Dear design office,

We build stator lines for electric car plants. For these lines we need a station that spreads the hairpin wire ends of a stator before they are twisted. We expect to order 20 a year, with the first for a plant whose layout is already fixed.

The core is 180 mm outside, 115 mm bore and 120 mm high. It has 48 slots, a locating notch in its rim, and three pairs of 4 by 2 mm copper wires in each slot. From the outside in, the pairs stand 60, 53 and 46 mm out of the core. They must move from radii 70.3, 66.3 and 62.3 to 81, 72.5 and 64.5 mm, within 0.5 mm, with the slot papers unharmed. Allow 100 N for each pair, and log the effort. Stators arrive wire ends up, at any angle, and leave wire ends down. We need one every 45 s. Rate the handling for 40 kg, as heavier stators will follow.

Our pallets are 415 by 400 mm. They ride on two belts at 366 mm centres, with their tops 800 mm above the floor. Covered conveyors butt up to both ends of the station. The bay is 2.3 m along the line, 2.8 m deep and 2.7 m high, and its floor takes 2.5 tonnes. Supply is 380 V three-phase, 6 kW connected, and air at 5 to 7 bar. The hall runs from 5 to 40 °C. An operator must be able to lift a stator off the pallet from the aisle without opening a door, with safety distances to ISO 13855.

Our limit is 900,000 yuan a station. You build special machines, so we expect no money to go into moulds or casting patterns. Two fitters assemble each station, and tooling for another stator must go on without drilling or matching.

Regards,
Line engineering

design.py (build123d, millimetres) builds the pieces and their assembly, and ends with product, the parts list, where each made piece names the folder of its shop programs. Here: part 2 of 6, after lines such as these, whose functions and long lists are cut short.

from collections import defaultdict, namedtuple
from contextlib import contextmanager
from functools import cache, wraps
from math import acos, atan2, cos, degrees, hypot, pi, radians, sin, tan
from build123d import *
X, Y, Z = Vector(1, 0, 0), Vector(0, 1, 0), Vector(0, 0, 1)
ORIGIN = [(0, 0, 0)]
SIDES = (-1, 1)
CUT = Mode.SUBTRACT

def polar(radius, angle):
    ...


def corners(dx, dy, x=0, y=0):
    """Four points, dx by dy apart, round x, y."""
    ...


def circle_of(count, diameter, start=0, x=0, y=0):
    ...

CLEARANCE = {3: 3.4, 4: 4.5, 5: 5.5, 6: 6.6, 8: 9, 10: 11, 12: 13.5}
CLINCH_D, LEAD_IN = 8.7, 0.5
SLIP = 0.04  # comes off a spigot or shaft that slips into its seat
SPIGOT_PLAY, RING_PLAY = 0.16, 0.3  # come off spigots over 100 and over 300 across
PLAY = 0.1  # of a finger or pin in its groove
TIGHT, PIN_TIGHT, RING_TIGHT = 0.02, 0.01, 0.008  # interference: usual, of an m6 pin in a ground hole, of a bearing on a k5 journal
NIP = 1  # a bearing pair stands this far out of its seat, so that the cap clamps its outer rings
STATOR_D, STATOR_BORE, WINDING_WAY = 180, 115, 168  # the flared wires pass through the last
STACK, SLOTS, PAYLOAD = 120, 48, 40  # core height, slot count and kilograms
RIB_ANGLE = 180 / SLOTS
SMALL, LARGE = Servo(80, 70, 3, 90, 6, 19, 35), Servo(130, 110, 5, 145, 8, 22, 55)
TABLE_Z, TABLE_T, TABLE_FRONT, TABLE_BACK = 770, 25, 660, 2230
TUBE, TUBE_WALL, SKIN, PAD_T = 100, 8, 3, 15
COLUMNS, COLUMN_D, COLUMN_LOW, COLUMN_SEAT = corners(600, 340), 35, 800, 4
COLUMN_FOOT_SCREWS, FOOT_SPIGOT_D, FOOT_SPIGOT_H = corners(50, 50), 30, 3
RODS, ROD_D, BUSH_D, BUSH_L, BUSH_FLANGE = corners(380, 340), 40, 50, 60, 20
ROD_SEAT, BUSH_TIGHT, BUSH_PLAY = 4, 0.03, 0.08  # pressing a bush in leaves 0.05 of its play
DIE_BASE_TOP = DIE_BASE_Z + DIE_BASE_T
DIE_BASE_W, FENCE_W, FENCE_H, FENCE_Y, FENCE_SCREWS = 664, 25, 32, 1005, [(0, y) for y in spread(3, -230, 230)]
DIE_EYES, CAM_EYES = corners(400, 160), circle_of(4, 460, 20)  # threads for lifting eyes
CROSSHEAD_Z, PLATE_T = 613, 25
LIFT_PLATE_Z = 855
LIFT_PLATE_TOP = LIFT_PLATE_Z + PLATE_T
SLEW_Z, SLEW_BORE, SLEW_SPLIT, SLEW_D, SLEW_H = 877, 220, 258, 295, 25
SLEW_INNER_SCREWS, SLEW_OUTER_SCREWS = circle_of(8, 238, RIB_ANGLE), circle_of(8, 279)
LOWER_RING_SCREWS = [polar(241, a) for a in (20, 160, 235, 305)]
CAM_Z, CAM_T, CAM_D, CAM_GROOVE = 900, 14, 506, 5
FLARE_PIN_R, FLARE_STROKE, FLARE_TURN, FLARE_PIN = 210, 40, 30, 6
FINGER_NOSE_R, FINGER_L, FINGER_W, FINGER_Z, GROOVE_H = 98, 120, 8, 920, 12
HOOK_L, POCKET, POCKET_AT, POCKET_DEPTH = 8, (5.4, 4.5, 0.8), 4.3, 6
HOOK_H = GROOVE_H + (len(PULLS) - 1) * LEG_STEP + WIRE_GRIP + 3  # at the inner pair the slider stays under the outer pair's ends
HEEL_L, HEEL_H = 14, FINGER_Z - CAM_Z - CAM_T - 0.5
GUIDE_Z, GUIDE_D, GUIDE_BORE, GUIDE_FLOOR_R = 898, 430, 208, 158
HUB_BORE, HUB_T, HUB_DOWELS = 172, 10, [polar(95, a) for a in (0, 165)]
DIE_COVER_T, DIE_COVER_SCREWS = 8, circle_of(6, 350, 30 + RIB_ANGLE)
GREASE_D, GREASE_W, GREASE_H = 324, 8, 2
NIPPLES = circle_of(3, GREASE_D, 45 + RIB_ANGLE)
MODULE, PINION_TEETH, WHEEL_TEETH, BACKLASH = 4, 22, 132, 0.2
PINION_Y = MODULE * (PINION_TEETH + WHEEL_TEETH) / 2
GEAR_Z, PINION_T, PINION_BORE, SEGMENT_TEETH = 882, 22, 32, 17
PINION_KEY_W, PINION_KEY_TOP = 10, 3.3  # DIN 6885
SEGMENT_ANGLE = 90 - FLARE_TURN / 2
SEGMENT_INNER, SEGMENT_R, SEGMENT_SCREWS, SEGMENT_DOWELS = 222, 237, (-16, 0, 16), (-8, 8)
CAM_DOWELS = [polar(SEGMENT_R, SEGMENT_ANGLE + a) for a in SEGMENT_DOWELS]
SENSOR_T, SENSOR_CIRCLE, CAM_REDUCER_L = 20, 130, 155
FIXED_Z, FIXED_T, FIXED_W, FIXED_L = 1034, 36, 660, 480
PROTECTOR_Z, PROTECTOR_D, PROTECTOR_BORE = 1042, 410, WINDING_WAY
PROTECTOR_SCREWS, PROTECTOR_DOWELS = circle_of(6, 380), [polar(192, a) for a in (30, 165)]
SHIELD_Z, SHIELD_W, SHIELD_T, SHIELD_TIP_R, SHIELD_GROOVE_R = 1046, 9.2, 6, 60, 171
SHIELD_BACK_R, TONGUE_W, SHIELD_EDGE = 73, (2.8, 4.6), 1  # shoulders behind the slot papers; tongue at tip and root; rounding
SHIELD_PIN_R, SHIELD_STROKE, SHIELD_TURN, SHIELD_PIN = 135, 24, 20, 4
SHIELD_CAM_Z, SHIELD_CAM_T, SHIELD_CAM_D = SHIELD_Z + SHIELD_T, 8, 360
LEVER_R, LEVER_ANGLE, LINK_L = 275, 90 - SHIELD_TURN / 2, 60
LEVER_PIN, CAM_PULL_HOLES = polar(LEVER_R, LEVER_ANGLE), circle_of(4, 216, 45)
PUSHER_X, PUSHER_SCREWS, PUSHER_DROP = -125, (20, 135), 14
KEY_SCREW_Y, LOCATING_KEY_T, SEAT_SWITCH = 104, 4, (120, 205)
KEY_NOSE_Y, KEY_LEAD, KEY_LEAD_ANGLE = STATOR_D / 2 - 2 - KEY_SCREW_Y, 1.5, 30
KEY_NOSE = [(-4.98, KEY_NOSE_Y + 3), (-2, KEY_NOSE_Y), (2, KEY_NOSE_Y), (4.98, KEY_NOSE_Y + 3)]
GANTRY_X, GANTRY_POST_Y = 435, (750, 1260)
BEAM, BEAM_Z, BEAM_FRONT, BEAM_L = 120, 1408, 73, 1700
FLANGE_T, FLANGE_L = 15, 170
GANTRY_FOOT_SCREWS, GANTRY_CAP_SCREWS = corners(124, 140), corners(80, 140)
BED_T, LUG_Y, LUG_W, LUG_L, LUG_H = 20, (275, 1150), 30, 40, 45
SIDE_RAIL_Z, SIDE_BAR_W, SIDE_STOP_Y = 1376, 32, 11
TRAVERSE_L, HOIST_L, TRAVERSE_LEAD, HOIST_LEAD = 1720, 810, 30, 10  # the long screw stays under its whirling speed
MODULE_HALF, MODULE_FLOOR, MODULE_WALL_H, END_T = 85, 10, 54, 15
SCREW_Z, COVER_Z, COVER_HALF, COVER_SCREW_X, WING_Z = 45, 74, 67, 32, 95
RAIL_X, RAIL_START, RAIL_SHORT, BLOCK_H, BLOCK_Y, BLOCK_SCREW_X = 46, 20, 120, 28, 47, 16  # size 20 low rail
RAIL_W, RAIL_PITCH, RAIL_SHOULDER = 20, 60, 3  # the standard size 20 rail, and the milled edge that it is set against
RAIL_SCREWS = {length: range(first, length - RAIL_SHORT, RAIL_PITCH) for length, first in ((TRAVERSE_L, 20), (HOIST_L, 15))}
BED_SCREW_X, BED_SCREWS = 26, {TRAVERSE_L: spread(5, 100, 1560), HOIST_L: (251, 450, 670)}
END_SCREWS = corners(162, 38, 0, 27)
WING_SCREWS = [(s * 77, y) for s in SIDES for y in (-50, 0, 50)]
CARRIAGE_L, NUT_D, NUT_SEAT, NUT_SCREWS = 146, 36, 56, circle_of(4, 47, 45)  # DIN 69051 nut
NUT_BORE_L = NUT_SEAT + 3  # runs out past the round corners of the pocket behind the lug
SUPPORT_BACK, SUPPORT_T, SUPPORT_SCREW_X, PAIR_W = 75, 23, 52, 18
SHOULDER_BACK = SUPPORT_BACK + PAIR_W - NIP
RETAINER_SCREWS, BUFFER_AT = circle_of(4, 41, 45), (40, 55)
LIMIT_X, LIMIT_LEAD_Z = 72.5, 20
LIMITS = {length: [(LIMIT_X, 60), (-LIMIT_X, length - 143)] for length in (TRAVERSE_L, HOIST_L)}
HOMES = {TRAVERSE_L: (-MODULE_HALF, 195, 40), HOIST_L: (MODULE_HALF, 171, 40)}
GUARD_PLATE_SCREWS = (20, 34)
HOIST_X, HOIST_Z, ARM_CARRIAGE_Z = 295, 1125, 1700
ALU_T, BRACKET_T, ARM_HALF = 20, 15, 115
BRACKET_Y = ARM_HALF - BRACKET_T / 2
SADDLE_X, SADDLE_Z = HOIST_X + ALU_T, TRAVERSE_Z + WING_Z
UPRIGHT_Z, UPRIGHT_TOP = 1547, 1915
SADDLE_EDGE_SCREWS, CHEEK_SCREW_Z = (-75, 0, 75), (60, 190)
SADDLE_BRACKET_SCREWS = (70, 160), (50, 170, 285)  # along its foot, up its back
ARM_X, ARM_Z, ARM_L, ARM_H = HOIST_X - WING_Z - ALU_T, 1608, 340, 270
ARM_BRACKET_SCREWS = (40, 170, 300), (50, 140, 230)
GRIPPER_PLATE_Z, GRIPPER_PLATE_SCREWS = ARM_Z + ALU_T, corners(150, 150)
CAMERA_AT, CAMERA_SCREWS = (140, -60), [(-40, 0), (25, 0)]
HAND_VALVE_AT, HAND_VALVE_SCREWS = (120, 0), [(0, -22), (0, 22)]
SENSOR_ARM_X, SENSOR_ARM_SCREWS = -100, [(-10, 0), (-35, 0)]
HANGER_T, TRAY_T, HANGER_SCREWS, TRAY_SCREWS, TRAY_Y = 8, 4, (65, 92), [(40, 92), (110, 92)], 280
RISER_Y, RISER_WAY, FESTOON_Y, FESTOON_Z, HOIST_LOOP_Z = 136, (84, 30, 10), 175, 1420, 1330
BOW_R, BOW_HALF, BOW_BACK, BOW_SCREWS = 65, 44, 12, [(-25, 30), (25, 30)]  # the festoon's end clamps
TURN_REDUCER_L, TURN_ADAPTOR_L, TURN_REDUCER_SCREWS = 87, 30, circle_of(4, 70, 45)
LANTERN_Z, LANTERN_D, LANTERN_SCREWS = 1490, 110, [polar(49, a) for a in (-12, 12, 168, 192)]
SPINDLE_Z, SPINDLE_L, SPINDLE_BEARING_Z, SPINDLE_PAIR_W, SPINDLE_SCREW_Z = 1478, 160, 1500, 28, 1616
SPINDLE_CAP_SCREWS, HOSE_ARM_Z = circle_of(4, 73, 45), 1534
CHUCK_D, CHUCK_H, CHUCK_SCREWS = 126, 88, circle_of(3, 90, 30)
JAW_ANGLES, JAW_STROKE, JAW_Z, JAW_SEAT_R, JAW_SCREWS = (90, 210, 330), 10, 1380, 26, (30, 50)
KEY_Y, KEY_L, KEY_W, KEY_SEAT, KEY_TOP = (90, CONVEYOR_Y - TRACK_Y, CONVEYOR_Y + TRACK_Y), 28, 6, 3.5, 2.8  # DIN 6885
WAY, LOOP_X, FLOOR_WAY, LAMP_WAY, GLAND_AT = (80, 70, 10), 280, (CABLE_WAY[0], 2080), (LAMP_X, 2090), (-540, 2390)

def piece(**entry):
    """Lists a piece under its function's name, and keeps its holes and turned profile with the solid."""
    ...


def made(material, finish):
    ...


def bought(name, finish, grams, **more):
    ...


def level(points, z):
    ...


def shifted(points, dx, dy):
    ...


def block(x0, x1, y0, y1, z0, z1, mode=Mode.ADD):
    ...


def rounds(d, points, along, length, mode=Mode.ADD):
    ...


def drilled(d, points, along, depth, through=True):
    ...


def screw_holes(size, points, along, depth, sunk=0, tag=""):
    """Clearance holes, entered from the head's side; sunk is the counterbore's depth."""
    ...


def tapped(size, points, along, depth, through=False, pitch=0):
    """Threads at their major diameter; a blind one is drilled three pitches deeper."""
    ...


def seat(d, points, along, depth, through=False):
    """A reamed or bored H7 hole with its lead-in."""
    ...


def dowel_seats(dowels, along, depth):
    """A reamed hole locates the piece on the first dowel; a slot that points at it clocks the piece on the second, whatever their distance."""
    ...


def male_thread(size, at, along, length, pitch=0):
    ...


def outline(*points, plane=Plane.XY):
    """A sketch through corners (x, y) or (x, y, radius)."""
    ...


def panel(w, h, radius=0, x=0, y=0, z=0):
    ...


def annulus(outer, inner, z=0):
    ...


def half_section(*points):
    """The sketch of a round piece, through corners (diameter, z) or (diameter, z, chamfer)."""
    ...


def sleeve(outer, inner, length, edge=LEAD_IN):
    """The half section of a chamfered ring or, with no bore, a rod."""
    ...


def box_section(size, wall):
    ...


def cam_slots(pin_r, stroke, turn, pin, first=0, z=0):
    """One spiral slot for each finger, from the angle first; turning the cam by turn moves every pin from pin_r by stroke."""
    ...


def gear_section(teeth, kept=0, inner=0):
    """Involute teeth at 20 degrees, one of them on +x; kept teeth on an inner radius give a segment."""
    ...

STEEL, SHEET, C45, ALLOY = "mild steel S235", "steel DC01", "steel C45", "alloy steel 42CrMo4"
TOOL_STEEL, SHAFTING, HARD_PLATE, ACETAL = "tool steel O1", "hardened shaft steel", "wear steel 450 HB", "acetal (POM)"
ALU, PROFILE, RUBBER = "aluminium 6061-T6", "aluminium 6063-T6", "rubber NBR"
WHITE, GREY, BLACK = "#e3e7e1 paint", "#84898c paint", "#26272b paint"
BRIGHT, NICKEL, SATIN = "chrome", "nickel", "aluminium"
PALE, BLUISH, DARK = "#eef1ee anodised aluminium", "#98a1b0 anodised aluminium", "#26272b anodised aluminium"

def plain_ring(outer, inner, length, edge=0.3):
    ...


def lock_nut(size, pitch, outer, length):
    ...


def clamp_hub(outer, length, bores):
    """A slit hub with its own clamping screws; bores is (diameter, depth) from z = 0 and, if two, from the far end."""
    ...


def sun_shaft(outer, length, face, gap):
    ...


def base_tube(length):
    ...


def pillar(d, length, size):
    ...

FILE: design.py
@made(STEEL, "#dde3cf paint")
def make_die_fence():
    """The die base is pushed against it before it is screwed down."""
    with BuildPart() as part:
        extrude(panel(FENCE_W, 520), FENCE_H)
        screw_holes(8, level(FENCE_SCREWS, FENCE_H), -Z, FENCE_H, sunk=10)
    return part.part


@made(STEEL, BRIGHT)
def make_column_foot():
    high, floor = 44, COLUMN_LOW - DIE_BASE_TOP
    with BuildPart() as part:
        extrude(panel(64, 64, 4), 12)
        rounds(56, ORIGIN, Z, high)
        rounds(FOOT_SPIGOT_D - SLIP, ORIGIN, -Z, FOOT_SPIGOT_H)
        seat(COLUMN_D, [(0, 0, high)], -Z, high - floor)
        screw_holes(10, [(0, 0, -FOOT_SPIGOT_H)], Z, floor + FOOT_SPIGOT_H, sunk=11 + FOOT_SPIGOT_H)
        screw_holes(6, level(COLUMN_FOOT_SCREWS, 12), -Z, 12)
    return part.part


@made(SHAFTING, BRIGHT)
def make_column():
    return pillar(COLUMN_D, FIXED_Z + COLUMN_SEAT - COLUMN_LOW, 10)


# ---------------------------------------------------------------- flaring die

@made(STEEL, NICKEL)
def make_lift_plate():
    with BuildPart() as part:
        with BuildSketch() as sketch:
            Circle(268)
            with Locations(*RODS):
                Circle(32)
            with Locations((0, PINION_Y - 50)):
                RectangleRounded(160, 256, 40)
            fillet(sketch.vertices().filter_by(lambda v: abs(hypot(v.X, v.Y) - 268) < 0.01 and abs(v.Y) > 1), 15)
        extrude(amount=PLATE_T)
        extrude(annulus(SLEW_D + 5, SLEW_BORE - SPIGOT_PLAY, PLATE_T), SLEW_Z - LIFT_PLATE_TOP, mode=CUT)
        extrude(annulus(SLEW_D + 5, SLEW_SPLIT - 3, PLATE_T), SLEW_Z - LIFT_PLATE_TOP - 2, mode=CUT)
        seat(ROD_D, level(RODS, 0), Z, ROD_SEAT)
        screw_holes(12, level(RODS, PLATE_T), -Z, PLATE_T - ROD_SEAT, sunk=13)
        seat(8 - TIGHT, level(HUB_DOWELS, PLATE_T), -Z, PLATE_T, through=True)
        tapped(8, level(SLEW_INNER_SCREWS, SLEW_Z - LIFT_PLATE_Z), -Z, SLEW_Z - LIFT_PLATE_Z, through=True)
        screw_holes(8, level(circle_of(4, SENSOR_CIRCLE, y=PINION_Y), PLATE_T), -Z, PLATE_T, sunk=9, tag="sensor")
        seat(70, [(0, PINION_Y, 0)], Z, PLATE_T, through=True)
        seat(40, [(0, 0, PLATE_T)], -Z, 5)
        tapped(10, [(0, 0, PLATE_T - 5)], -Z, PLATE_T - 5, through=True)
        tapped(6, level(LOWER_RING_SCREWS, PLATE_T), -Z, PLATE_T, through=True)
    return part.part


SLEW = "sealed crossed roller bearing 220 x 295 x 25 with mounting holes"


@bought(SLEW, "steel", 2400)
def make_cam_bearing_inner():
    with BuildPart() as part:
        revolve(sleeve(SLEW_SPLIT, SLEW_BORE, SLEW_H), Axis.Z)
        drilled(CLEARANCE[8], level(SLEW_INNER_SCREWS, 0), Z, SLEW_H)
    return part.part


@bought(SLEW, "steel", 2700)
def make_cam_bearing_outer():
    with BuildPart() as part:
        revolve(sleeve(SLEW_D, SLEW_SPLIT + 0.1, SLEW_H), Axis.Z)
        tapped(8, level(SLEW_OUTER_SCREWS, SLEW_H), -Z, SLEW_H, through=True)
    return part.part


@made(STEEL, BRIGHT)
def make_lower_ring():
    """Skirts the cam's rim; open at the back, where the segment swings."""
    high = CAM_Z - LIFT_PLATE_TOP - 2
    with BuildPart() as part:
        extrude(annulus(CAM_D, CAM_D - 48), high)
        extrude(outline((0, 0), polar(CAM_D, 48), polar(CAM_D, 132)), high, mode=CUT)
        screw_holes(6, level(LOWER_RING_SCREWS, high), -Z, high, sunk=8)
    return part.part


@made(HARD_PLATE, BRIGHT)
def make_flaring_cam():
    """Its grooves have floors, which stiffen the walls between them and keep the grease in."""
    with BuildPart() as part:
        extrude(annulus(CAM_D, SLEW_SPLIT + 1), CAM_T)
        extrude(cam_slots(FLARE_PIN_R, -FLARE_STROKE, FLARE_TURN, FLARE_PIN, z=CAM_T - CAM_GROOVE), CAM_GROOVE, dir=Z, mode=CUT)
        seat(SLEW_D, ORIGIN, Z, SLEW_Z + SLEW_H - CAM_Z)
        tapped(6, level(CAM_EYES, CAM_T), -Z, CAM_T, through=True)
        screw_holes(8, level(SLEW_OUTER_SCREWS, CAM_T), -Z, CAM_T, sunk=8.5, tag="bearing")
        screw_holes(8, level([polar(SEGMENT_R, SEGMENT_ANGLE + a) for a in SEGMENT_SCREWS], CAM_T), -Z, CAM_T, sunk=8.5, tag="segment")
        dowel_seats(level(CAM_DOWELS, CAM_T), -Z, CAM_T)
    return part.part


@made(ALLOY, "blackened steel")
def make_gear_segment():
    high = CAM_Z - GEAR_Z
    with BuildPart() as part:
        extrude(gear_section(WHEEL_TEETH, SEGMENT_TEETH, SEGMENT_INNER), high, dir=Z)
        tapped(8, level([polar(SEGMENT_R, a) for a in SEGMENT_SCREWS], high), -Z, high, through=True)
        seat(8 - TIGHT, level([polar(SEGMENT_R, a) for a in SEGMENT_DOWELS], high), -Z, high, through=True)
    return part.part


@made(ALLOY, "blackened steel")
def make_pinion():
    with BuildPart() as part:
        extrude(gear_section(PINION_TEETH), PINION_T, dir=Z)
        seat(PINION_BORE, ORIGIN, Z, PINION_T, through=True)
        block(0, PINION_BORE / 2 + PINION_KEY_TOP, -PINION_KEY_W / 2, PINION_KEY_W / 2, 0, PINION_T, CUT)
    return part.part


@made(C45, "blackened steel")
def make_pinion_washer():
    with BuildPart() as part:
        revolve(sleeve(46, 0, 6), Axis.Z)
        screw_holes(10, [(0, 0, 6)], -Z, 6)
    return part.part


@bought("reaction torque sensor, flange type, 500 N m, 0-10 V", "stainless steel", 2100)
def make_torque_sensor():
    with BuildPart() as part:
        revolve(half_section((110, 0, LEAD_IN), (150, 0, 1), (150, SENSOR_T, 1), (70 - SLIP, SENSOR_T),
                             (70 - SLIP, SENSOR_T + 4, LEAD_IN), (44, SENSOR_T + 4), (44, 6), (110, 6)), Axis.Z)
        tapped(8, level(circle_of(4, SENSOR_CIRCLE), 0), Z, SENSOR_T, through=True)
        screw_holes(8, level(circle_of(4, SENSOR_CIRCLE, 45), SENSOR_T), -Z, SENSOR_T, sunk=10)
    return part.part


CAM_REDUCER = "planetary reducer size 115, 30:1, 310 N m, clamp coupling at the input"


@bought(CAM_REDUCER, SATIN, 7000)
def make_cam_reducer():
    with BuildPart() as part:
        extrude(panel(115, 115, 8), -12)
        rounds(110 - SLIP, [(0, 0, 5)], -Z, 125)
        extrude(panel(LARGE.flange, LARGE.flange, 6, z=-CAM_REDUCER_L), 40)
        rounds(38.1, [(0, 0, 5)], -Z, 50, CUT)
        rounds(80.2, [(0, 0, -40)], -Z, 50, CUT)
        rounds(44.1, [(0, 0, -CAM_REDUCER_L)], Z, 70, CUT)
        seat(LARGE.pilot, [(0, 0, -CAM_REDUCER_L)], Z, LARGE.pilot_h + 1)
        tapped(8, level(circle_of(4, SENSOR_CIRCLE, 45), -12), Z, 12, through=True)
        tapped(8, level(circle_of(4, LARGE.circle, 45), -CAM_REDUCER_L), Z, 18)
    return part.part


@bought(CAM_REDUCER, "steel", 2400)
def make_cam_reducer_output():
    shoulder = GEAR_Z - LIFT_PLATE_Z + SENSOR_T
    end = shoulder + PINION_T - 0.5
    with BuildPart() as part:
        revolve(half_section((0, -70), (16.2, -70), (16.2, -89.9), (80, -89.9), (80, -40.1), (38, -40.1), (38, shoulder), (PINION_BORE - 0.02, shoulder),
                             (PINION_BORE - 0.02, end, 1), (0, end)), Axis.Z)
        block(0, PINION_BORE / 2 + 3, -4.99, 4.99, shoulder + 1, end - 1.5)  # key
        tapped(10, [(0, 0, end)], -Z, 22)
    return part.part


@bought(CAM_REDUCER, "steel", 500)
def make_cam_reducer_input():
    return sun_shaft(44, 57, LARGE, 7)


@made(ALLOY, BRIGHT)
def make_finger_guide():
    """Stands on the bearing's inner ring, dowelled to the lift plate; outside GUIDE_FLOOR_R its grooves are open below, for the heels."""
    top, floor, wide = FINGER_Z + GROOVE_H - GUIDE_Z, FINGER_Z - GUIDE_Z, FINGER_W + PLAY
    under = CAM_Z + CAM_T + 1 - GUIDE_Z
    with BuildPart() as part:
        extrude(annulus(SLEW_BORE - SPIGOT_PLAY, HUB_BORE), HUB_T)
        extrude(annulus(SLEW_SPLIT - 2, GUIDE_BORE, top), SLEW_Z + SLEW_H - GUIDE_Z - top)
        extrude(annulus(GUIDE_D, GUIDE_BORE, top), under - top)
        with BuildSketch(Plane.XY.offset(floor)):
            with PolarLocations(GUIDE_BORE / 2 - 5, SLOTS):
                Rectangle(FINGER_L + 5, wide, align=(Align.MIN, Align.CENTER))
        extrude(amount=GROOVE_H, mode=CUT)
        with BuildSketch(Plane.XY.offset(under)):
            with PolarLocations(GUIDE_FLOOR_R + 35, SLOTS):
                SlotOverall(70, wide)
        extrude(amount=floor - under, mode=CUT)
        dowel_seats(level(HUB_DOWELS, 0), Z, HUB_T)
        screw_holes(8, level(SLEW_INNER_SCREWS, top), -Z, top + GUIDE_Z - SLEW_Z - SLEW_H, sunk=GROOVE_H + 9)
        tapped(6, level(DIE_COVER_SCREWS, top), -Z, top - under, through=True)
    return part.part


@made(TOOL_STEEL, "steel")
def make_flaring_finger():
    """Slider and hook in one; the pocket takes two enamelled wires of 4 x 2 as they tilt, and the hook's back clears the pair flared before.
    The heel bears on the groove's walls right above the roller."""
    high, half = GROOVE_H - PLAY, FINGER_W / 2
    with BuildPart() as part:
        extrude(outline((0, -3.4), (10, -half), (FINGER_L, -half, 2), (FINGER_L, half, 2), (10, half), (0, 3.4), plane=Plane.XY.offset(-HEEL_H)),
                HEEL_H + HOOK_H)
        block(HOOK_L, FINGER_L, -half, half, high, HOOK_H, CUT)
        block(0, FINGER_L - HEEL_L, -half, half, -HEEL_H, 0, CUT)
        extrude(panel(*POCKET, POCKET_AT, z=HOOK_H), -POCKET_DEPTH, mode=CUT)
        chamfer(part.faces().sort_by(Axis.Z)[-1].inner_wires()[0].edges(), LEAD_IN)
        tapped(3, [(FLARE_PIN_R - FINGER_NOSE_R, 0, -HEEL_H)], Z, 9)
    return part.part


@bought("miniature cam follower with needle rollers, 6 x 4, stud M3, 480 N", "steel", 1)
def make_flaring_pin():
    with BuildPart() as part:
        revolve(half_section((0, -4.5), (FLARE_PIN, -4.5, 0.2), (FLARE_PIN, -0.5, 0.2), (4.5, -0.5), (4.5, 0), (3, 0), (3, 7, 0.3), (0, 7)), Axis.Z)
        with BuildSketch(Plane.XY.offset(-4.5)):
            RegularPolygon(0.75, 6, major_radius=False)
        extrude(amount=2, mode=CUT)
        male_thread(3, (0, 0, 0), Z, 7)
    return part.part


@made(STEEL, BRIGHT)
def make_die_cover():
    """The ring groove in its underside leads grease from the nipples to every finger."""
    with BuildPart() as part:
        extrude(annulus(GUIDE_D + 4, 268), DIE_COVER_T)
        extrude(annulus(GREASE_D + GREASE_W, GREASE_D - GREASE_W), GREASE_H, mode=CUT)
        screw_holes(6, level(DIE_COVER_SCREWS, DIE_COVER_T), -Z, DIE_COVER_T)
        tapped(6, level(NIPPLES, DIE_COVER_T), -Z, DIE_COVER_T - GREASE_H, through=True)
    return part.part


@bought("flush grease nipple DIN 3405 A M6", "zinc steel", 2)
def make_grease_nipple():
    with BuildPart() as part:
        with BuildSketch():
            RegularPolygon(3.5, 6, major_radius=False)
        extrude(amount=3)
        rounds(6, ORIGIN, -Z, 6)
        rounds(2, [(0, 0, 3)], -Z, 9, CUT)
        male_thread(6, (0, 0, 0), -Z, 6)
    return part.part


@made(C45, BRIGHT)
def make_centring_plug():
    """The die's datum: a dial in the gripper sweeps its rim when the gantry's position is taught."""
    with BuildPart() as part:
        revolve(half_section((0, -4), (40 - SLIP, -4, LEAD_IN), (40 - SLIP, 0), (112, 0, 1), (112, 58, 6), (0, 58)), Axis.Z)
        screw_holes(10, [(0, 0, 58)], -Z, 62, sunk=30)
    return part.part


# ---------------------------------------------------------------- fixed plate and protector

PUSHER_Z = SHIELD_CAM_Z + SHIELD_CAM_T / 2
LOCATOR_Z = SHIELD_CAM_Z + SHIELD_CAM_T


@made(STEEL, "#8d9092 nickel")
def make_fixed_plate():
    ledge = PROTECTOR_Z - FIXED_Z
    with BuildPart() as part:
        extrude(panel(FIXED_W, FIXED_L, 60), FIXED_T)
        rounds(SHIELD_CAM_D, ORIGIN, Z, FIXED_T, CUT)
        seat(PROTECTOR_D, [(0, 0, FIXED_T)], -Z, FIXED_T - ledge)
        block(-65, 65, 0, FIXED_L / 2, SHIELD_CAM_Z - FIXED_Z - 1, FIXED_T, CUT)  # way for the cam's lever
        seat(COLUMN_D, level(COLUMNS, 0), Z, COLUMN_SEAT)
        screw_holes(10, level(COLUMNS, FIXED_T), -Z, FIXED_T - COLUMN_SEAT, sunk=11)
        tapped(6, level(PROTECTOR_SCREWS, ledge), -Z, ledge, through=True)
        seat(8 - TIGHT, level(PROTECTOR_DOWELS, ledge), -Z, ledge, through=True)
        tapped(6, [(PUSHER_X - x, FIXED_L / 2, PUSHER_Z - PUSHER_DROP - FIXED_Z) for x in PUSHER_SCREWS], -Y, 14)
        tapped(3, level([SEAT_SWITCH], FIXED_T), -Z, 9)
    return part.part


@made(ALLOY, BRIGHT)
def make_protector_guide():
    """The core stands on the lands; the grooves lie under its teeth, half a slot pitch from the wires and the flaring fingers."""
    top, bed = LOCATOR_Z - PROTECTOR_Z, SHIELD_CAM_Z - PROTECTOR_Z
    with BuildPart() as part:
        extrude(annulus(PROTECTOR_D - RING_PLAY, PROTECTOR_BORE), top)
        seat(SHIELD_CAM_D, [(0, 0, top)], -Z, SHIELD_CAM_T)
        block(-56, 56, 0, PROTECTOR_D / 2, bed, top, CUT)
        with BuildSketch(Plane.XY.offset(bed)):
            with PolarLocations(SHIELD_GROOVE_R - 47, SLOTS, RIB_ANGLE):
                SlotOverall(94, SHIELD_W + PLAY)
        extrude(amount=-SHIELD_T, mode=CUT)
        dowel_seats(level(PROTECTOR_DOWELS, 0), Z, top)
        drilled(CLEARANCE[6], level(PROTECTOR_SCREWS, top), -Z, top)
    return part.part


@made(TOOL_STEEL, "steel")
def make_protector_finger():
    """The tongue passes between two slot papers and the shoulders close behind them: the wires bend over its rounded edge, not the core's."""
    pin, back, half, high = SHIELD_PIN_R - SHIELD_TIP_R, SHIELD_BACK_R - SHIELD_TIP_R, SHIELD_W / 2, SHIELD_T - PLAY
    side = [(0, TONGUE_W[0] / 2, 1.2), (back, TONGUE_W[1] / 2, 1.1), (back, half), (pin + 7, half, 2)]
    with BuildPart() as part:
        extrude(outline(*side, *[(x, -y, *radius) for x, y, *radius in side[::-1]]), high)
        fillet(part.edges().group_by(Axis.Z)[0], SHIELD_EDGE)
        drilled(SHIELD_PIN, [(pin, 0, high)], -Z, high)
    return part.part


@bought("hardened dowel pin ISO 8734 4 x 12", "steel", 1)
def make_protector_pin():
    """A light press; it is also shut in between the groove's floor and the locating ring, in a slot that is packed with grease."""
    return plain_ring(SHIELD_PIN + PIN_TIGHT, 0, 12, 0.4)


@made(HARD_PLATE, "blackened steel")
def make_protector_cam():
    high = SHIELD_CAM_T - PLAY
    with BuildPart() as part:
        with BuildSketch() as sketch:
            Circle((SHIELD_CAM_D - RING_PLAY) / 2)
            with Locations(polar(LEVER_R - 60, LEVER_ANGLE)):
                SlotCenterToCenter(120, 24, rotation=LEVER_ANGLE)
            fillet(sketch.vertices().filter_by(lambda v: 1 < v.Y < SHIELD_CAM_D / 2), 9)
            Circle(STATOR_D / 2 + 3, mode=CUT)
        extrude(amount=high)
        extrude(cam_slots(SHIELD_PIN_R, SHIELD_STROKE, SHIELD_TURN, SHIELD_PIN, RIB_ANGLE), high, dir=Z, mode=CUT)
        tapped(6, level([LEVER_PIN, *CAM_PULL_HOLES], high), -Z, high, through=True)
    return part.part


@made(C45, "#d9d8bd nickel")
def make_locating_ring():
    high = FIXED_Z + FIXED_T - LOCATOR_Z
    with BuildPart() as part:
        rounds(PROTECTOR_D - RING_PLAY, ORIGIN, Z, high)
        seat(STATOR_D + RING_PLAY, [(0, 0, high)], -Z, high, through=True)
        extrude(panel(10, 34, 4, 0, KEY_SCREW_Y - 6, high), -LOCATING_KEY_T, mode=CUT)
        tapped(4, [(0, KEY_SCREW_Y, high - LOCATING_KEY_T)], -Z, high - LOCATING_KEY_T, through=True)
        screw_holes(6, level(PROTECTOR_SCREWS, high), -Z, high, sunk=4)
        dowel_seats(level(PROTECTOR_DOWELS, 0), Z, high)
    return part.part


@made(HARD_PLATE, "steel")
def make_locating_key():
    """Its nose stands 2 into the seat, and its lead-in turns the notch of the stator's core onto it."""
    half = KEY_NOSE[-1][0]
    with BuildPart() as part:
        extrude(outline(*KEY_NOSE, (half, 10.9, 4.5), (-half, 10.9, 4.5)), LOCATING_KEY_T)
        top = part.faces().sort_by(Axis.Z)[-1]
        chamfer(top.edges().sort_by(Axis.Y)[:3], KEY_LEAD, KEY_LEAD / tan(radians(KEY_LEAD_ANGLE)), reference=top)
        screw_holes(4, [(0, 0, LOCATING_KEY_T)], -Z, LOCATING_KEY_T)
    return part.part


@made(C45, "blackened steel")
def make_protector_link():
    with BuildPart() as part:
        with BuildSketch():
            SlotCenterToCenter(LINK_L, 18)
        extrude(amount=7.8)
        seat(8, [(s * LINK_L / 2, 0, 7.8) for s in SIDES], -Z, 7.8, through=True)
    return part.part


@bought("shoulder screw 8 x 8, M6, short thread", "blackened steel", 10)
def make_shoulder_screw():
    with BuildPart() as part:
        revolve(half_section((0, -13.5), (13, -13.5, LEAD_IN), (13, -8), (7.95, -8), (7.95, 0), (6, 0), (6, 7.5, LEAD_IN), (0, 7.5)), Axis.Z)
        with BuildSketch(Plane.XY.offset(-13.5)):
            RegularPolygon(2, 6, major_radius=False)
        extrude(amount=3, mode=CUT)
        male_thread(6, (0, 0, 0), Z, 7.5)
    return part.part


PUSHER = "electric cylinder 24 V 60 W, 100 stroke, 200 N, 100 mm/s, self-locking screw that holds 2500 N, with encoder"


@bought(PUSHER, SATIN, 1500)
def make_protector_actuator():
    back = FIXED_L / 2 - LEVER_PIN[1]
    with BuildPart() as part:
        block(-200, 0, back, 20, -22, 14)
        chamfer(part.edges().filter_by(Axis.X), 2)
        rounds(16.1, ORIGIN, -X, 140, CUT)
        screw_holes(6, [(-x, 20, -PUSHER_DROP) for x in PUSHER_SCREWS], -Y, 20 - back)
    return part.part


@bought(PUSHER, BRIGHT, 250)
def make_protector_rod():
    with BuildPart() as part:
        rounds(16, [(-12, 0, 0)], -X, 140)
        extrude(panel(24, 13, 3, -3), SHIELD_CAM_T / 2, both=True)
        tapped(6, [(0, 0, -SHIELD_CAM_T / 2)], Z, SHIELD_CAM_T, through=True)
    return part.part


# ---------------------------------------------------------------- gantry

GANTRY_POST_H = BEAM_Z - BEAM / 2 - TABLE_Z - 3 * FLANGE_T


@made(STEEL, WHITE)
def make_gantry_post():
    return base_tube(GANTRY_POST_H)


@made(STEEL, WHITE)
def make_gantry_foot():
    with BuildPart() as part:
        extrude(panel(150, FLANGE_L, 4), FLANGE_T)
        screw_holes(10, level(GANTRY_FOOT_SCREWS, FLANGE_T), -Z, FLANGE_T)
    return part.part


@made(STEEL, WHITE)
def make_post_gusset():
    with BuildPart() as part:
        extrude(outline((8, 0), (30, 0), (30, 15), (10, 90), (0, 90), (0, 8)), 10)
    return part.part


@made(STEEL, WHITE)
def make_post_cap():
    with BuildPart() as part:
        extrude(panel(BEAM - 6, FLANGE_L, 4), FLANGE_T)
        screw_holes(10, level(GANTRY_CAP_SCREWS, 0), Z, FLANGE_T)
    return part.part


@made(STEEL, WHITE)
def make_beam_seat():
    with BuildPart() as part:
        extrude(panel(BEAM - 6, FLANGE_L, 4), FLANGE_T)
        tapped(10, level(GANTRY_CAP_SCREWS, 0), Z, FLANGE_T, through=True)
    return part.part


@made(STEEL, WHITE)
def make_gantry_beam():
    with BuildPart() as part:
        extrude(box_section(BEAM, TUBE_WALL), BEAM_L)
        drilled(6, [(0, BEAM / 2, BEAM_L / 2)], -Y, TUBE_WALL)  # vent
    return part.part


@made(STEEL, WHITE)
def make_beam_cap():
    with BuildPart() as part:
        extrude(panel(BEAM, BEAM, 1.5 * TUBE_WALL), SKIN)
    return part.part


@made(STEEL, WHITE)
def make_module_bed():
    """Bed, lugs and side bar are milled and drilled in one set-up, once they are welded to the beam."""
    with BuildPart() as part:
        block(-42, 42, END_T, BEAM_L, 0, BED_T)
        tapped(8, [(s * BED_SCREW_X, y, BED_T) for s in SIDES for y in BED_SCREWS[TRAVERSE_L]], -Z, BED_T, through=True)
    return part.part


@made(STEEL, WHITE)
def make_module_lug():
    with BuildPart() as part:
        block(-LUG_W, 0, 0, LUG_L, 0, LUG_H)
    return part.part


@made(STEEL, WHITE)
def make_side_bar():
    end = RAIL_START + TRAVERSE_L - RAIL_SHORT
    with BuildPart() as part:
        block(-20, 20, SKIN, end, 0, SIDE_BAR_W)
        block(-20, -RAIL_W / 2, RAIL_START, end, SIDE_BAR_W, SIDE_BAR_W + RAIL_SHOULDER)
        tapped(5, [(0, RAIL_START + y, SIDE_BAR_W) for y in RAIL_SCREWS[TRAVERSE_L]]
               + [(s * 11, SIDE_STOP_Y, SIDE_BAR_W) for s in SIDES], -Z, 12)
    return part.part


@made(STEEL, WHITE)
def make_rail_stop():
    with BuildPart() as part:
        extrude(panel(42, 36, 4, y=18), 16)
        screw_holes(5, [(s * 11, 36, 8) for s in SIDES], -Y, 36, sunk=6)
        tapped(5, [(0, 24, 0)], Z, 16, through=True)
    return part.part


# ---------------------------------------------------------------- linear modules

def module_base(length):
    edge, rib = RAIL_X - RAIL_W / 2, MODULE_FLOOR + RAIL_SHOULDER
    half = [(MODULE_HALF, 0, 1), (MODULE_HALF, 20), (MODULE_HALF - 2.5, 20), (MODULE_HALF - 2.5, 26), (MODULE_HALF, 26),
            (MODULE_HALF, MODULE_WALL_H, 1), (MODULE_HALF - 8, MODULE_WALL_H, 1), (MODULE_HALF - 8, MODULE_FLOOR),
            (edge, MODULE_FLOOR), (edge, rib), (edge - 2.5, rib), (edge - 2.5, MODULE_FLOOR)]
    with BuildPart() as part:
        extrude(outline(*half, *[(-x, *rest) for x, *rest in half[::-1]], plane=Plane.XZ.offset(-END_T)), length - 2 * END_T, dir=Y)
        screw_holes(8, [(s * BED_SCREW_X, y, MODULE_FLOOR) for s in SIDES for y in BED_SCREWS[length]], -Z, MODULE_FLOOR, sunk=4)
        for size, points in ((5, [(s * RAIL_X, RAIL_START + y) for s in SIDES for y in RAIL_SCREWS[length]]), (3, LIMITS[length]),
                             (6, [(s * SUPPORT_SCREW_X, length - SUPPORT_BACK - SUPPORT_T / 2) for s in SIDES])):
            tapped(size, level(points, MODULE_FLOOR), -Z, MODULE_FLOOR, through=True)
        for y, along in ((END_T, Y), (length - END_T, -Y)):
            tapped(4, [(x, y, z) for x, z in END_SCREWS], along, 12)
        tapped(3, [HOMES[length]], X * -HOMES[length][0] / MODULE_HALF, 8, through=True)
    return part.part


@made(PROFILE, PALE)
def make_traverse_base():
    return module_base(TRAVERSE_L)


@made(PROFILE, PALE)
def make_hoist_base():
    return module_base(HOIST_L)


def module_cover(length):
    with BuildPart() as part:
        with BuildSketch(Plane.XZ):
            with BuildLine():
                Polyline((-COVER_HALF, 4), (-COVER_HALF, 0), (-26, 0), (-22, 5), (22, 5), (26, 0), (COVER_HALF, 0), (COVER_HALF, 4))
                ThreePointArc((COVER_HALF, 4), (0, 16), (-COVER_HALF, 4))
            make_face()
        extrude(amount=length - END_T, dir=Y)
        screw_holes(4, [(s * COVER_SCREW_X, y, 14) for s in SIDES for y in (END_T / 2, length - SUPPORT_BACK - SUPPORT_T / 2)], -Z, 14, sunk=6)
    return part.part


@made(PROFILE, PALE)
def make_traverse_cover():
    return module_cover(TRAVERSE_L)

@made(PROFILE, PALE)
def make_hoist_cover():
    return module_cover(HOIST_L)


@made(ALU, PALE)
def make_idle_plate():
    half = [(MODULE_HALF + 1, 0, 2), (MODULE_HALF + 1, MODULE_WALL_H + 2), (COVER_HALF + 3, COVER_Z)]
    with BuildPart() as part:
        extrude(outline(*half, *[(-x, *rest) for x, *rest in half[::-1]]), END_T)
        seat(32, [(0, SCREW_Z, 0)], Z, 9.5)  # bearing 6002, free to slide as the screw warms
        rounds(27, [(0, SCREW_Z, 0)], Z, 11, CUT)
        tapped(5, level([BUFFER_AT], 0), Z, 9)
        screw_holes(4, level(END_SCREWS, END_T), -Z, END_T)
        tapped(4, [(s * COVER_SCREW_X, COVER_Z, END_T / 2) for s in SIDES], -Y, 10)
    return part.part


@made(ALU, PALE)
def make_motor_plate():
    half = [(MODULE_HALF + 1, 0, 2), (MODULE_HALF + 1, MODULE_WALL_H + 2), (50, 2 * SCREW_Z)]
    with BuildPart() as part:
        extrude(outline(*half, *[(-x, *rest) for x, *rest in half[::-1]]), END_T)
        seat(SMALL.pilot, [(0, SCREW_Z, 0)], Z, END_T, through=True)
        tapped(6, level(circle_of(4, SMALL.circle, 45, y=SCREW_Z), 0), Z, END_T, through=True)
        screw_holes(4, level(END_SCREWS, 0), Z, END_T)
        drilled(8, [(s * (LIMIT_X - 2), LIMIT_LEAD_Z, 0) for s in SIDES], Z, END_T)
        tapped(4, [(MODULE_HALF + 1, y, END_T / 2) for y in GUARD_PLATE_SCREWS], -X, 7)
    return part.part


@made(ALU, SATIN)
def make_support_block():
    half = [(RAIL_X - 8, MODULE_FLOOR + RAIL_SHOULDER + 1, 7), (RAIL_X, MODULE_FLOOR), (62, MODULE_FLOOR), (62, COVER_Z)]
    with BuildPart() as part:
        extrude(outline(*half, *[(-x, *rest) for x, *rest in half[::-1]]), SUPPORT_T)
        seat(32, [(0, SCREW_Z, 0)], Z, PAIR_W - NIP)  # bearings 7002
        rounds(27, [(0, SCREW_Z, 0)], Z, SUPPORT_T, CUT)
        tapped(4, level(shifted(RETAINER_SCREWS, 0, SCREW_Z), 0), Z, 12)
        tapped(5, level([BUFFER_AT], SUPPORT_T), -Z, 9)
        screw_holes(6, [(s * SUPPORT_SCREW_X, COVER_Z, SUPPORT_T / 2) for s in SIDES], -Y, COVER_Z - MODULE_FLOOR, sunk=13)
        tapped(4, [(s * COVER_SCREW_X, COVER_Z, SUPPORT_T / 2) for s in SIDES], -Y, 10)
    return part.part


@made(C45, "blackened steel")
def make_bearing_retainer():
    with BuildPart() as part:
        revolve(sleeve(52, 27, 6), Axis.Z)
        screw_holes(4, level(RETAINER_SCREWS, 6), -Z, 6)
    return part.part


@made(ALU, SATIN)
def make_carriage():
    """Its two wings rise beside the cover; the lug below holds the ball nut."""
    end, under, deck = CARRIAGE_L / 2, MODULE_FLOOR + BLOCK_H, COVER_Z - 4
    with BuildPart() as part:
        block(-75, 75, -end, end, under, deck)
        block(-MODULE_HALF, MODULE_HALF, -end, end, MODULE_WALL_H + 3, WING_Z)
        block(-COVER_HALF - 2, COVER_HALF + 2, -end, end, deck, WING_Z, CUT)
        extrude(panel(48, 2 * end, 12, y=-NUT_SEAT, z=under), MODULE_WALL_H + 3 - under, mode=CUT)
        block(-24, 24, end - NUT_SEAT, end, SCREW_Z - 24, under)
        seat(NUT_D, [(0, end, SCREW_Z)], -Y, NUT_BORE_L)
        tapped(5, [(x, end, SCREW_Z + z) for x, z in NUT_SCREWS], -Y, 12)
        screw_holes(5, [(x + s * BLOCK_SCREW_X, y, deck) for x, y in corners(2 * RAIL_X, 2 * BLOCK_Y) for s in SIDES], -Z, deck - under, sunk=8)
        tapped(6, level(WING_SCREWS, WING_Z), -Z, 15)
    return part.part


GUIDE = "profile rail guide size 20, low, with sealed short blocks, rail cut to length"


def rail_section(play=0):
    half = [(10 + play, 0), (10 + play, 8 + play), (8 + play, 10), (8 + play, 11), (10 + play, 13 - play), (10 + play, 15.5 + play)]
    return outline(*half, *[(-x, z) for x, z in half[::-1]], plane=Plane.XZ)


def guide_rail(length):
    with BuildPart() as part:
        extrude(rail_section(), length - RAIL_SHORT, dir=Y)
        screw_holes(5, [(0, y, 15.5) for y in RAIL_SCREWS[length]], -Z, 15.5, sunk=8.5)
    return part.part


@bought(GUIDE, "steel", 3300)
def make_long_rail():
    return guide_rail(TRAVERSE_L)


@bought(GUIDE, "steel", 1430)
def make_short_rail():
    return guide_rail(HOIST_L)


@bought(GUIDE, "steel", 190)
def make_rail_block():
    with BuildPart() as part:
        block(-21, 21, -25, 25, 6, BLOCK_H)
        extrude(rail_section(0.03), 25, both=True, mode=CUT)
        tapped(5, [(s * BLOCK_SCREW_X, 0, BLOCK_H) for s in SIDES], -Z, 8)
    return part.part


def ball_screw(length):
    """z = 0 is the shoulder at the fixed bearings."""
    run = length - SHOULDER_BACK - END_T
    with BuildPart() as part:
        revolve(half_section((0, -run - 9), (15 + RING_TIGHT, -run - 9, LEAD_IN), (15 + RING_TIGHT, -run), (20, -run), (20, 0), (15, 0),
                             (15, PAIR_W + 10, LEAD_IN), (12, PAIR_W + 10), (12, 53, LEAD_IN), (0, 53)), Axis.Z)
        male_thread(15, (0, 0, PAIR_W + 10), -Z, 12, 1)
    return part.part


def ball_nut():
    with BuildPart() as part:
        revolve(half_section((20.1, -42), (NUT_D - SLIP, -42, 1), (NUT_D - SLIP, 0), (58, 0), (58, 10, LEAD_IN), (20.1, 10)), Axis.Z)
        for s in SIDES:
            block(-30, 30, s * 22, s * 30, 0, 10, CUT)
        screw_holes(5, level(NUT_SCREWS, 10), -Z, 10)
    return part.part


TRAVERSE_SCREW = "ball screw 20 x 30 with flanged nut and wipers, ends machined"
HOIST_SCREW = "ball screw 20 x 10 with flanged nut and wipers, ends machined"
SCREW_PAIR = "paired angular contact bearings 7002 DB, sealed, 15 x 32 x 18"


@bought(TRAVERSE_SCREW, "steel", 3900)
def make_traverse_screw():
    return ball_screw(TRAVERSE_L)


@bought(TRAVERSE_SCREW, "steel", 350)
def make_traverse_nut():
    return ball_nut()


@bought(HOIST_SCREW, "steel", 1750)
def make_hoist_screw():
    return ball_screw(HOIST_L)


@bought(HOIST_SCREW, "steel", 350)
def make_hoist_nut():
    return ball_nut()


@bought(SCREW_PAIR, "steel", 42)
def make_screw_bearing_outer():
    return plain_ring(32, 24.1, PAIR_W)


@bought(SCREW_PAIR, "steel", 24)
def make_screw_bearing_inner():
    return plain_ring(24, 15, PAIR_W)


@piece(bought="BEARING 6002")
def make_end_bearing_outer():
    return plain_ring(32, 21, 9)


@piece(bought="BEARING 6002")
def make_end_bearing_inner():
    return plain_ring(20.4, 15, 9, 0.1)


@bought("self-locking bearing nut M15 x 1", "blackened steel", 15)
def make_screw_lock_nut():
    return lock_nut(15, 1, 23.5, 8)


@bought("clamp coupling 40 x 50, bores 12 and 19, 17 N m", SATIN, 150)
def make_screw_coupling():
    return clamp_hub(40, 50, [(12, 23), (SMALL.shaft, 23)])


BUFFER_L = 25


@bought("rubber buffer 16 x 25 with M5 stud", "black rubber", 8)
def make_buffer():
    with BuildPart() as part:
        revolve(half_section((0, -7), (5, -7), (5, 0), (16, 0), (16, BUFFER_L, 2), (0, BUFFER_L)), Axis.Z)
        male_thread(5, (0, 0, 0), -Z, 7)
    return part.part


# ---------------------------------------------------------------- saddle and arm

ARM_FINISH = "#93a9ab anodised aluminium"


@made(ALU, ARM_FINISH)
def make_saddle():
    edge = SADDLE_X - GANTRY_X
    with BuildPart() as part:
        block(edge, MODULE_HALF + 1, -ARM_HALF, ARM_HALF, 0, ALU_T)
        screw_holes(6, level(WING_SCREWS, ALU_T), -Z, ALU_T, sunk=7)
        screw_holes(6, [(edge + x, s * BRACKET_Y, 0) for s in SIDES for x in SADDLE_BRACKET_SCREWS[0]], Z, ALU_T, sunk=7, tag="bracket")
        tapped(8, [(edge, y, ALU_T / 2) for y in SADDLE_EDGE_SCREWS], X, 18)
    return part.part


@made(ALU, ARM_FINISH)
def make_upright():
    deck = SADDLE_Z + ALU_T - UPRIGHT_Z
    with BuildPart() as part:
        block(-ARM_HALF, ARM_HALF, 0, UPRIGHT_TOP - UPRIGHT_Z, 0, ALU_T)
        screw_holes(8, [(x, deck - ALU_T / 2, 0) for x in SADDLE_EDGE_SCREWS], Z, ALU_T, sunk=9)
        screw_holes(6, [(s * BRACKET_Y, deck + y, 0) for s in SIDES for y in SADDLE_BRACKET_SCREWS[1]], Z, ALU_T, sunk=7)
        tapped(8, [(s * BED_SCREW_X, HOIST_Z + y - UPRIGHT_Z, 0) for s in SIDES for y in BED_SCREWS[HOIST_L][1:]], Z, ALU_T, through=True)
        tapped(6, [(-ARM_HALF, y, ALU_T / 2) for y in CHEEK_SCREW_Z], X, 14)
        tapped(6, [(x, UPRIGHT_TOP - UPRIGHT_Z, ALU_T / 2) for x in HANGER_SCREWS], -Y, 14)
    return part.part


def windowed_bracket(rim, window, screws):
    with BuildPart() as part:
        extrude(outline(*rim), BRACKET_T)
        extrude(outline(*window), BRACKET_T, mode=CUT)
        tapped(6, [(x, 0, BRACKET_T / 2) for x in screws[0]], Y, 14)
        tapped(6, [(0, y, BRACKET_T / 2) for y in screws[1]], X, 14)
    return part.part


@made(ALU, ARM_FINISH)
def make_saddle_bracket():
    high = UPRIGHT_TOP - SADDLE_Z - ALU_T
    return windowed_bracket([(0, 0), (180, 0), (180, 42, 10), (22, high, 10), (0, high)],
                            [(21, 38, 7), (150, 38, 9), (21, 255, 7)], SADDLE_BRACKET_SCREWS)


@made(ALU, ARM_FINISH)
def make_arm_bracket():
    high = ARM_H - ALU_T
    return windowed_bracket([(0, 0), (ARM_L, 0), (ARM_L, 39, 3), (ARM_L - 22, 39, 10), (30, high, 20), (0, high)],
                            [(30, 24, 10), (296, 24, 7), (30, 220, 9)], ARM_BRACKET_SCREWS)


@made(ALU, BLUISH)
def make_steady_bracket():
    """Ties the hoist's foot to the blocks on the beam's side rail."""
    with BuildPart() as part:
        extrude(panel(2 * MODULE_HALF, 78, 3), ALU_T)
        screw_holes(5, level(corners(2 * BLOCK_Y, 2 * BLOCK_SCREW_X), 0), Z, ALU_T, sunk=6)
        tapped(8, [(s * BED_SCREW_X, 0, 0) for s in SIDES], Z, ALU_T, through=True)
        tapped(4, [(-MODULE_HALF, s * 28, ALU_T / 2) for s in SIDES], X, 10)
    return part.part


@made(ALU, BLUISH)
def make_wiper_plate():
    """Shields the side rail's blocks; its notch clears the rail."""
    reach = BLOCK_H - RAIL_SHOULDER - 1
    with BuildPart() as part:
        extrude(panel(ALU_T + reach, 78, 2, x=reach / 2), SKIN)
        extrude(panel(34, 22, 1, x=ALU_T / 2 + BLOCK_H), SKIN, mode=CUT)
        screw_holes(4, [(0, s * 28, SKIN) for s in SIDES], -Z, SKIN)
    return part.part


@made(ALU, ARM_FINISH)
def make_hoist_cheek():
    high = UPRIGHT_TOP - UPRIGHT_Z
    with BuildPart() as part:
        extrude(panel(104, high, 2, ALU_T / 2 - 52, high / 2), 6)
        screw_holes(6, [(0, y, 6) for y in CHEEK_SCREW_Z], -Z, 6)
    return part.part


@made(ALU, "#9db8cc anodised aluminium")
def make_motor_shield():
    with BuildPart() as part:
        extrude(panel(98, 96, 2, -35, 40), SKIN)
        screw_holes(4, [(-x, 0, SKIN) for x in GUARD_PLATE_SCREWS], -Z, SKIN)
    return part.part


@made(ALU, ARM_FINISH)
def make_arm_back():
    with BuildPart() as part:
        block(-ARM_HALF, ARM_HALF, 0, ARM_H, 0, ALU_T)
        screw_holes(6, level(shifted(WING_SCREWS, 0, ARM_CARRIAGE_Z - ARM_Z), 0), Z, ALU_T, sunk=7)
        screw_holes(6, [(s * BRACKET_Y, ALU_T + y, ALU_T) for s in SIDES for y in ARM_BRACKET_SCREWS[1]], -Z, ALU_T, sunk=7, tag="bracket")
        screw_holes(8, [(x, ALU_T / 2, ALU_T) for x in SADDLE_EDGE_SCREWS], -Z, ALU_T, sunk=9)
    return part.part


@made(ALU, ARM_FINISH)
def make_shelf():
    with BuildPart() as part:
        block(ARM_X - ARM_L, ARM_X, -ARM_HALF, ARM_HALF, 0, ALU_T)
        rounds(140, ORIGIN, Z, ALU_T, CUT)
        screw_holes(6, [(ARM_X - x, s * BRACKET_Y, 0) for s in SIDES for x in ARM_BRACKET_SCREWS[0]], Z, ALU_T, sunk=7)
        tapped(8, level(GRIPPER_PLATE_SCREWS, 0), Z, ALU_T, through=True)
        tapped(4, level(shifted(CAMERA_SCREWS, *CAMERA_AT) + TRAY_SCREWS, 0), Z, 10)
        tapped(8, [(ARM_X, y, ALU_T / 2) for y in SADDLE_EDGE_SCREWS], -X, 18)
    return part.part


@made(STEEL, WHITE)
def make_cable_hanger():
    """The cables rise through its window to the festoon's clamp."""
    edge, half, front, back = HOIST_X + ALU_T / 2 - LOOP_X, BOW_HALF + 12, 100, FESTOON_Y + BOW_R - 10
    with BuildPart() as part:
        extrude(outline((edge - 9, 55, 3), (half, 55, 3), (half, back, 8), (-half, back, 8), (-half, front, 8), (edge - 9, front, 8)), HANGER_T)
        extrude(panel(*RISER_WAY, y=RISER_Y), HANGER_T, mode=CUT)
        screw_holes(6, level(shifted(BOW_SCREWS, 0, FESTOON_Y), 0), Z, HANGER_T, tag="clamp")
        screw_holes(6, [(edge, y, HANGER_T) for y in HANGER_SCREWS], -Z, HANGER_T)
    return part.part


@bought("festoon end clamp with saddle, radius 65, and rubber-lined strain relief bar", "#c9cdc8 plastic", 260)
def make_festoon_clamp():
    """The cables are gripped on its crest and hang over +y; it is screwed on by its foot or by its back."""
    with BuildPart() as part:
        rounds(2 * BOW_R, [(-BOW_HALF, 0, 0)], X, 2 * BOW_HALF)
        block(-BOW_HALF, BOW_HALF, 0, BOW_R, 0, BOW_R, Mode.INTERSECT)
        block(-BOW_HALF, BOW_HALF, -BOW_BACK, 0, 0, BOW_R - 15)
        block(-BOW_HALF, BOW_HALF, -9, 6, 0, BOW_R + 27)
        block(8 - BOW_HALF, BOW_HALF - 8, -9, 6, BOW_R, BOW_R + 21, CUT)
        tapped(6, level(BOW_SCREWS, 0), Z, 16)
        tapped(6, [(x, -BOW_BACK, z) for x, z in BOW_SCREWS], Y, 16)
    return part.part


@made(STEEL, WHITE)
def make_cable_tray():
    with BuildPart() as part:
        extrude(outline((20, 84, 6), (150, 84, 6), (150, TRAY_Y + 46, 6), (20, TRAY_Y + 46, 6)), TRAY_T)
        for x in (55, 125):
            extrude(panel(6, 76, 2, x, TRAY_Y), TRAY_T, mode=CUT)  # for cable ties
        screw_holes(4, level(TRAY_SCREWS, 0), Z, TRAY_T)
    return part.part


@bought("smart camera 24 V 8 W with lens and ring light", BLACK, 450)
def make_camera():
    with BuildPart() as part:
        extrude(panel(112, 50, 4), -38)
        rounds(34, [(-10, 0, -38)], Z, 3, CUT)
        screw_holes(4, level(CAMERA_SCREWS, -38), Z, 38, sunk=5)
    return part.part


@bought("hand lever valve 3/2, G1/8, shuts off and vents the gripper's line", "#4a4d50 paint", 300)
def make_hand_valve():
    with BuildPart() as part:
        revolve(half_section((0, 0), (6, 0), (6, 64), (12, 66), (19, 98), (13, 106), (0, 106)), Axis.Z)
        extrude(panel(46, 58, 4), 14)
        screw_holes(4, level(HAND_VALVE_SCREWS, 14), -Z, 14, sunk=5)
    return part.part


@made(ALU, SATIN)
def make_sensor_arm():
    with BuildPart() as part:
        extrude(panel(138, 30, 3, -69), 6)
        screw_holes(5, level(SENSOR_ARM_SCREWS, 6), -Z, 6)
        tapped(3, [(-120, 0, 6)], -Z, 6, through=True)
    return part.part


# ---------------------------------------------------------------- gripper

LANTERN_SEAT, WINDOW_W, WINDOW_LOW, WINDOW_R = 3, 62, 52, 12
LANTERN_H = GRIPPER_PLATE_Z + LANTERN_SEAT - LANTERN_Z


@made(ALU, SATIN)
def make_gripper_plate():
    with BuildPart() as part:
        extrude(panel(300, 190, 8), ALU_T)
        rounds(40, ORIGIN, Z, ALU_T, CUT)
        seat(60, [(0, 0, ALU_T)], -Z, 4)
        seat(LANTERN_D, ORIGIN, Z, LANTERN_SEAT)
        screw_holes(8, level(GRIPPER_PLATE_SCREWS, ALU_T), -Z, ALU_T, sunk=9)
        screw_holes(6, level(TURN_REDUCER_SCREWS, LANTERN_SEAT), Z, ALU_T - LANTERN_SEAT, tag="reducer")
        screw_holes(6, level(LANTERN_SCREWS, ALU_T), -Z, ALU_T - LANTERN_SEAT, sunk=7, tag="lantern")
        tapped(4, level(shifted(HAND_VALVE_SCREWS, *HAND_VALVE_AT), ALU_T), -Z, 10)
        tapped(5, level(shifted(SENSOR_ARM_SCREWS, SENSOR_ARM_X, 0), ALU_T), -Z, 12)
    return part.part


TURN_REDUCER = "planetary reducer size 80, 20:1, 120 N m, clamp coupling at the input"


@bought(TURN_REDUCER, BRIGHT, 1500)
def make_turn_reducer():
    with BuildPart() as part:
        revolve(half_section((25.1, -3), (60 - SLIP, -3, LEAD_IN), (60 - SLIP, 0), (80, 0, LEAD_IN), (80, 58), (78, 59), (80, 60),
                             (80, TURN_REDUCER_L), (50.2, TURN_REDUCER_L), (50.2, 30), (25.1, 30)), Axis.Z)
        tapped(6, level(TURN_REDUCER_SCREWS, 0), Z, 12)
    return part.part


@bought(TURN_REDUCER, BLACK, 350)
def make_turn_adaptor():
    with BuildPart() as part:
        extrude(panel(SMALL.flange + 2, SMALL.flange + 2, 5), TURN_ADAPTOR_L)
        rounds(40.1, ORIGIN, Z, TURN_ADAPTOR_L, CUT)
        seat(SMALL.pilot, [(0, 0, TURN_ADAPTOR_L)], -Z, SMALL.pilot_h + 1)
        tapped(6, level(circle_of(4, SMALL.circle, 45), TURN_ADAPTOR_L), -Z, 14)
    return part.part


@bought(TURN_REDUCER, "steel", 750)
def make_turn_reducer_output():
    with BuildPart() as part:
        revolve(half_section((0, -40), (19.98, -40, LEAD_IN), (19.98, -4), (25, -4), (25, 30.1), (50, 30.1), (50, 75),
                             (16.2, 75), (16.2, 55), (0, 55)), Axis.Z)
        block(0, 12.5, -2.99, 2.99, -34, -11)  # key
    return part.part


@bought(TURN_REDUCER, "steel", 200)
def make_turn_reducer_input():
    return sun_shaft(40, 36, SMALL, 5)


@made(ALU, SATIN)
def make_lantern():
    """The spindle's housing, open at front and back; it centres on the reducer's shaft before it is screwed tight."""
    low, outer = SPINDLE_BEARING_Z - LANTERN_Z, LANTERN_D - SPIGOT_PLAY
    ledge = low + SPINDLE_PAIR_W - NIP
    with BuildPart() as part:
        revolve(half_section((55, 0, LEAD_IN), (outer, 0, 1), (outer, LANTERN_H, LEAD_IN), (86, LANTERN_H, LEAD_IN),
                             (86, ledge), (62, ledge, LEAD_IN), (62, low), (55, low)), Axis.Z)
        with BuildSketch(Plane.XZ), Locations((0, WINDOW_LOW)):
            RectangleRounded(WINDOW_W, LANTERN_H, WINDOW_R, align=(Align.CENTER, Align.MIN))
        extrude(amount=LANTERN_D, both=True, mode=CUT)
        tapped(6, level(LANTERN_SCREWS, LANTERN_H), -Z, 14)
        screw_holes(4, level(SPINDLE_CAP_SCREWS, 0), Z, ledge, sunk=9)
        drilled(13, [(LANTERN_D / 2, 0, HOSE_ARM_Z - LANTERN_Z)], -X, 1, through=False)
        tapped(5, [(LANTERN_D / 2 - 1, 0, HOSE_ARM_Z - LANTERN_Z)], -X, 11.5, through=True)
    return part.part


@made(C45, "blackened steel")
def make_spindle_cap():
    with BuildPart() as part:
        revolve(sleeve(85, 55, 6), Axis.Z)
        tapped(4, level(SPINDLE_CAP_SCREWS, 6), -Z, 6, through=True)
    return part.part


@made(C45, BRIGHT)
def make_spindle():
    low, top = SPINDLE_BEARING_Z - SPINDLE_Z, SPINDLE_L
    thread_end = low + SPINDLE_PAIR_W + 11
    with BuildPart() as part:
        revolve(half_section((0, -3), (40 - SLIP, -3, LEAD_IN), (40 - SLIP, 0), (LANTERN_D, 0, 1), (LANTERN_D, 10, 1), (42, 10), (42, low), (35, low),
                             (35, thread_end, 1), (32, thread_end), (32, top, 1), (0, top)), Axis.Z)
        male_thread(35, (0, 0, thread_end), -Z, 13, 1.5)
        seat(20, [(0, 0, top)], -Z, 33)
        with BuildSketch(Plane.YZ), Locations((0, top)):  # for the reducer's DIN 6885 key
            SlotOverall(2 * KEY_L, KEY_W, rotation=90)
        extrude(amount=20, mode=CUT)
        tapped(8, level(CHUCK_SCREWS, 0), Z, 10, through=True)
        tapped(6, [(0, 16, SPINDLE_SCREW_Z - SPINDLE_Z)], -Y, 7, through=True)
    return part.part


SPINDLE_PAIR = "paired angular contact bearings 7007 DB, sealed, 35 x 62 x 28"


@bought(SPINDLE_PAIR, "steel", 180)
def make_spindle_bearing_outer():
    return plain_ring(62, 50.1, SPINDLE_PAIR_W)


@bought(SPINDLE_PAIR, "steel", 130)
def make_spindle_bearing_inner():
    return plain_ring(50, 35, SPINDLE_PAIR_W)


@bought("self-locking bearing nut M35 x 1.5", "blackened steel", 60)
def make_spindle_lock_nut():
    return lock_nut(35, 1.5, 49, 10)


@made(ALU, DARK)
def make_hose_arm():
    with BuildPart() as part:
        revolve(sleeve(12, 0, 57), Axis.Z)
        screw_holes(5, [(0, 0, 57)], -Z, 57)
    return part.part


CHUCK = "three-jaw air gripper size 125, 10 stroke a jaw, 3 kN at 6 bar, holding spring, check valve, two switches"


@bought(CHUCK, BRIGHT, 2900)
def make_chuck():
    with BuildPart() as part:
        revolve(half_section((0, -CHUCK_H), (CHUCK_D, -CHUCK_H, 1), (CHUCK_D, 0, 2), (40, 0, LEAD_IN), (40, -4), (0, -4)), Axis.Z)
        for start, wide, z in ((10, 26, 0), (22, 36, 10)):
            with BuildSketch(Plane.XY.offset(z - CHUCK_H)):
                with PolarLocations(start, 3, JAW_ANGLES[0]):
                    Rectangle(CHUCK_D, wide, align=(Align.MIN, Align.CENTER))
            extrude(amount=10, mode=CUT)
        rounds(7, level(circle_of(6, CHUCK_D - 3, 15), -CHUCK_H + 24), Z, CHUCK_H, CUT)  # switch grooves
        screw_holes(8, level(CHUCK_SCREWS, -CHUCK_H), Z, CHUCK_H, sunk=17.5)
        tapped(8, [(0, 0, -CHUCK_H)], Z, 18)
    return part.part
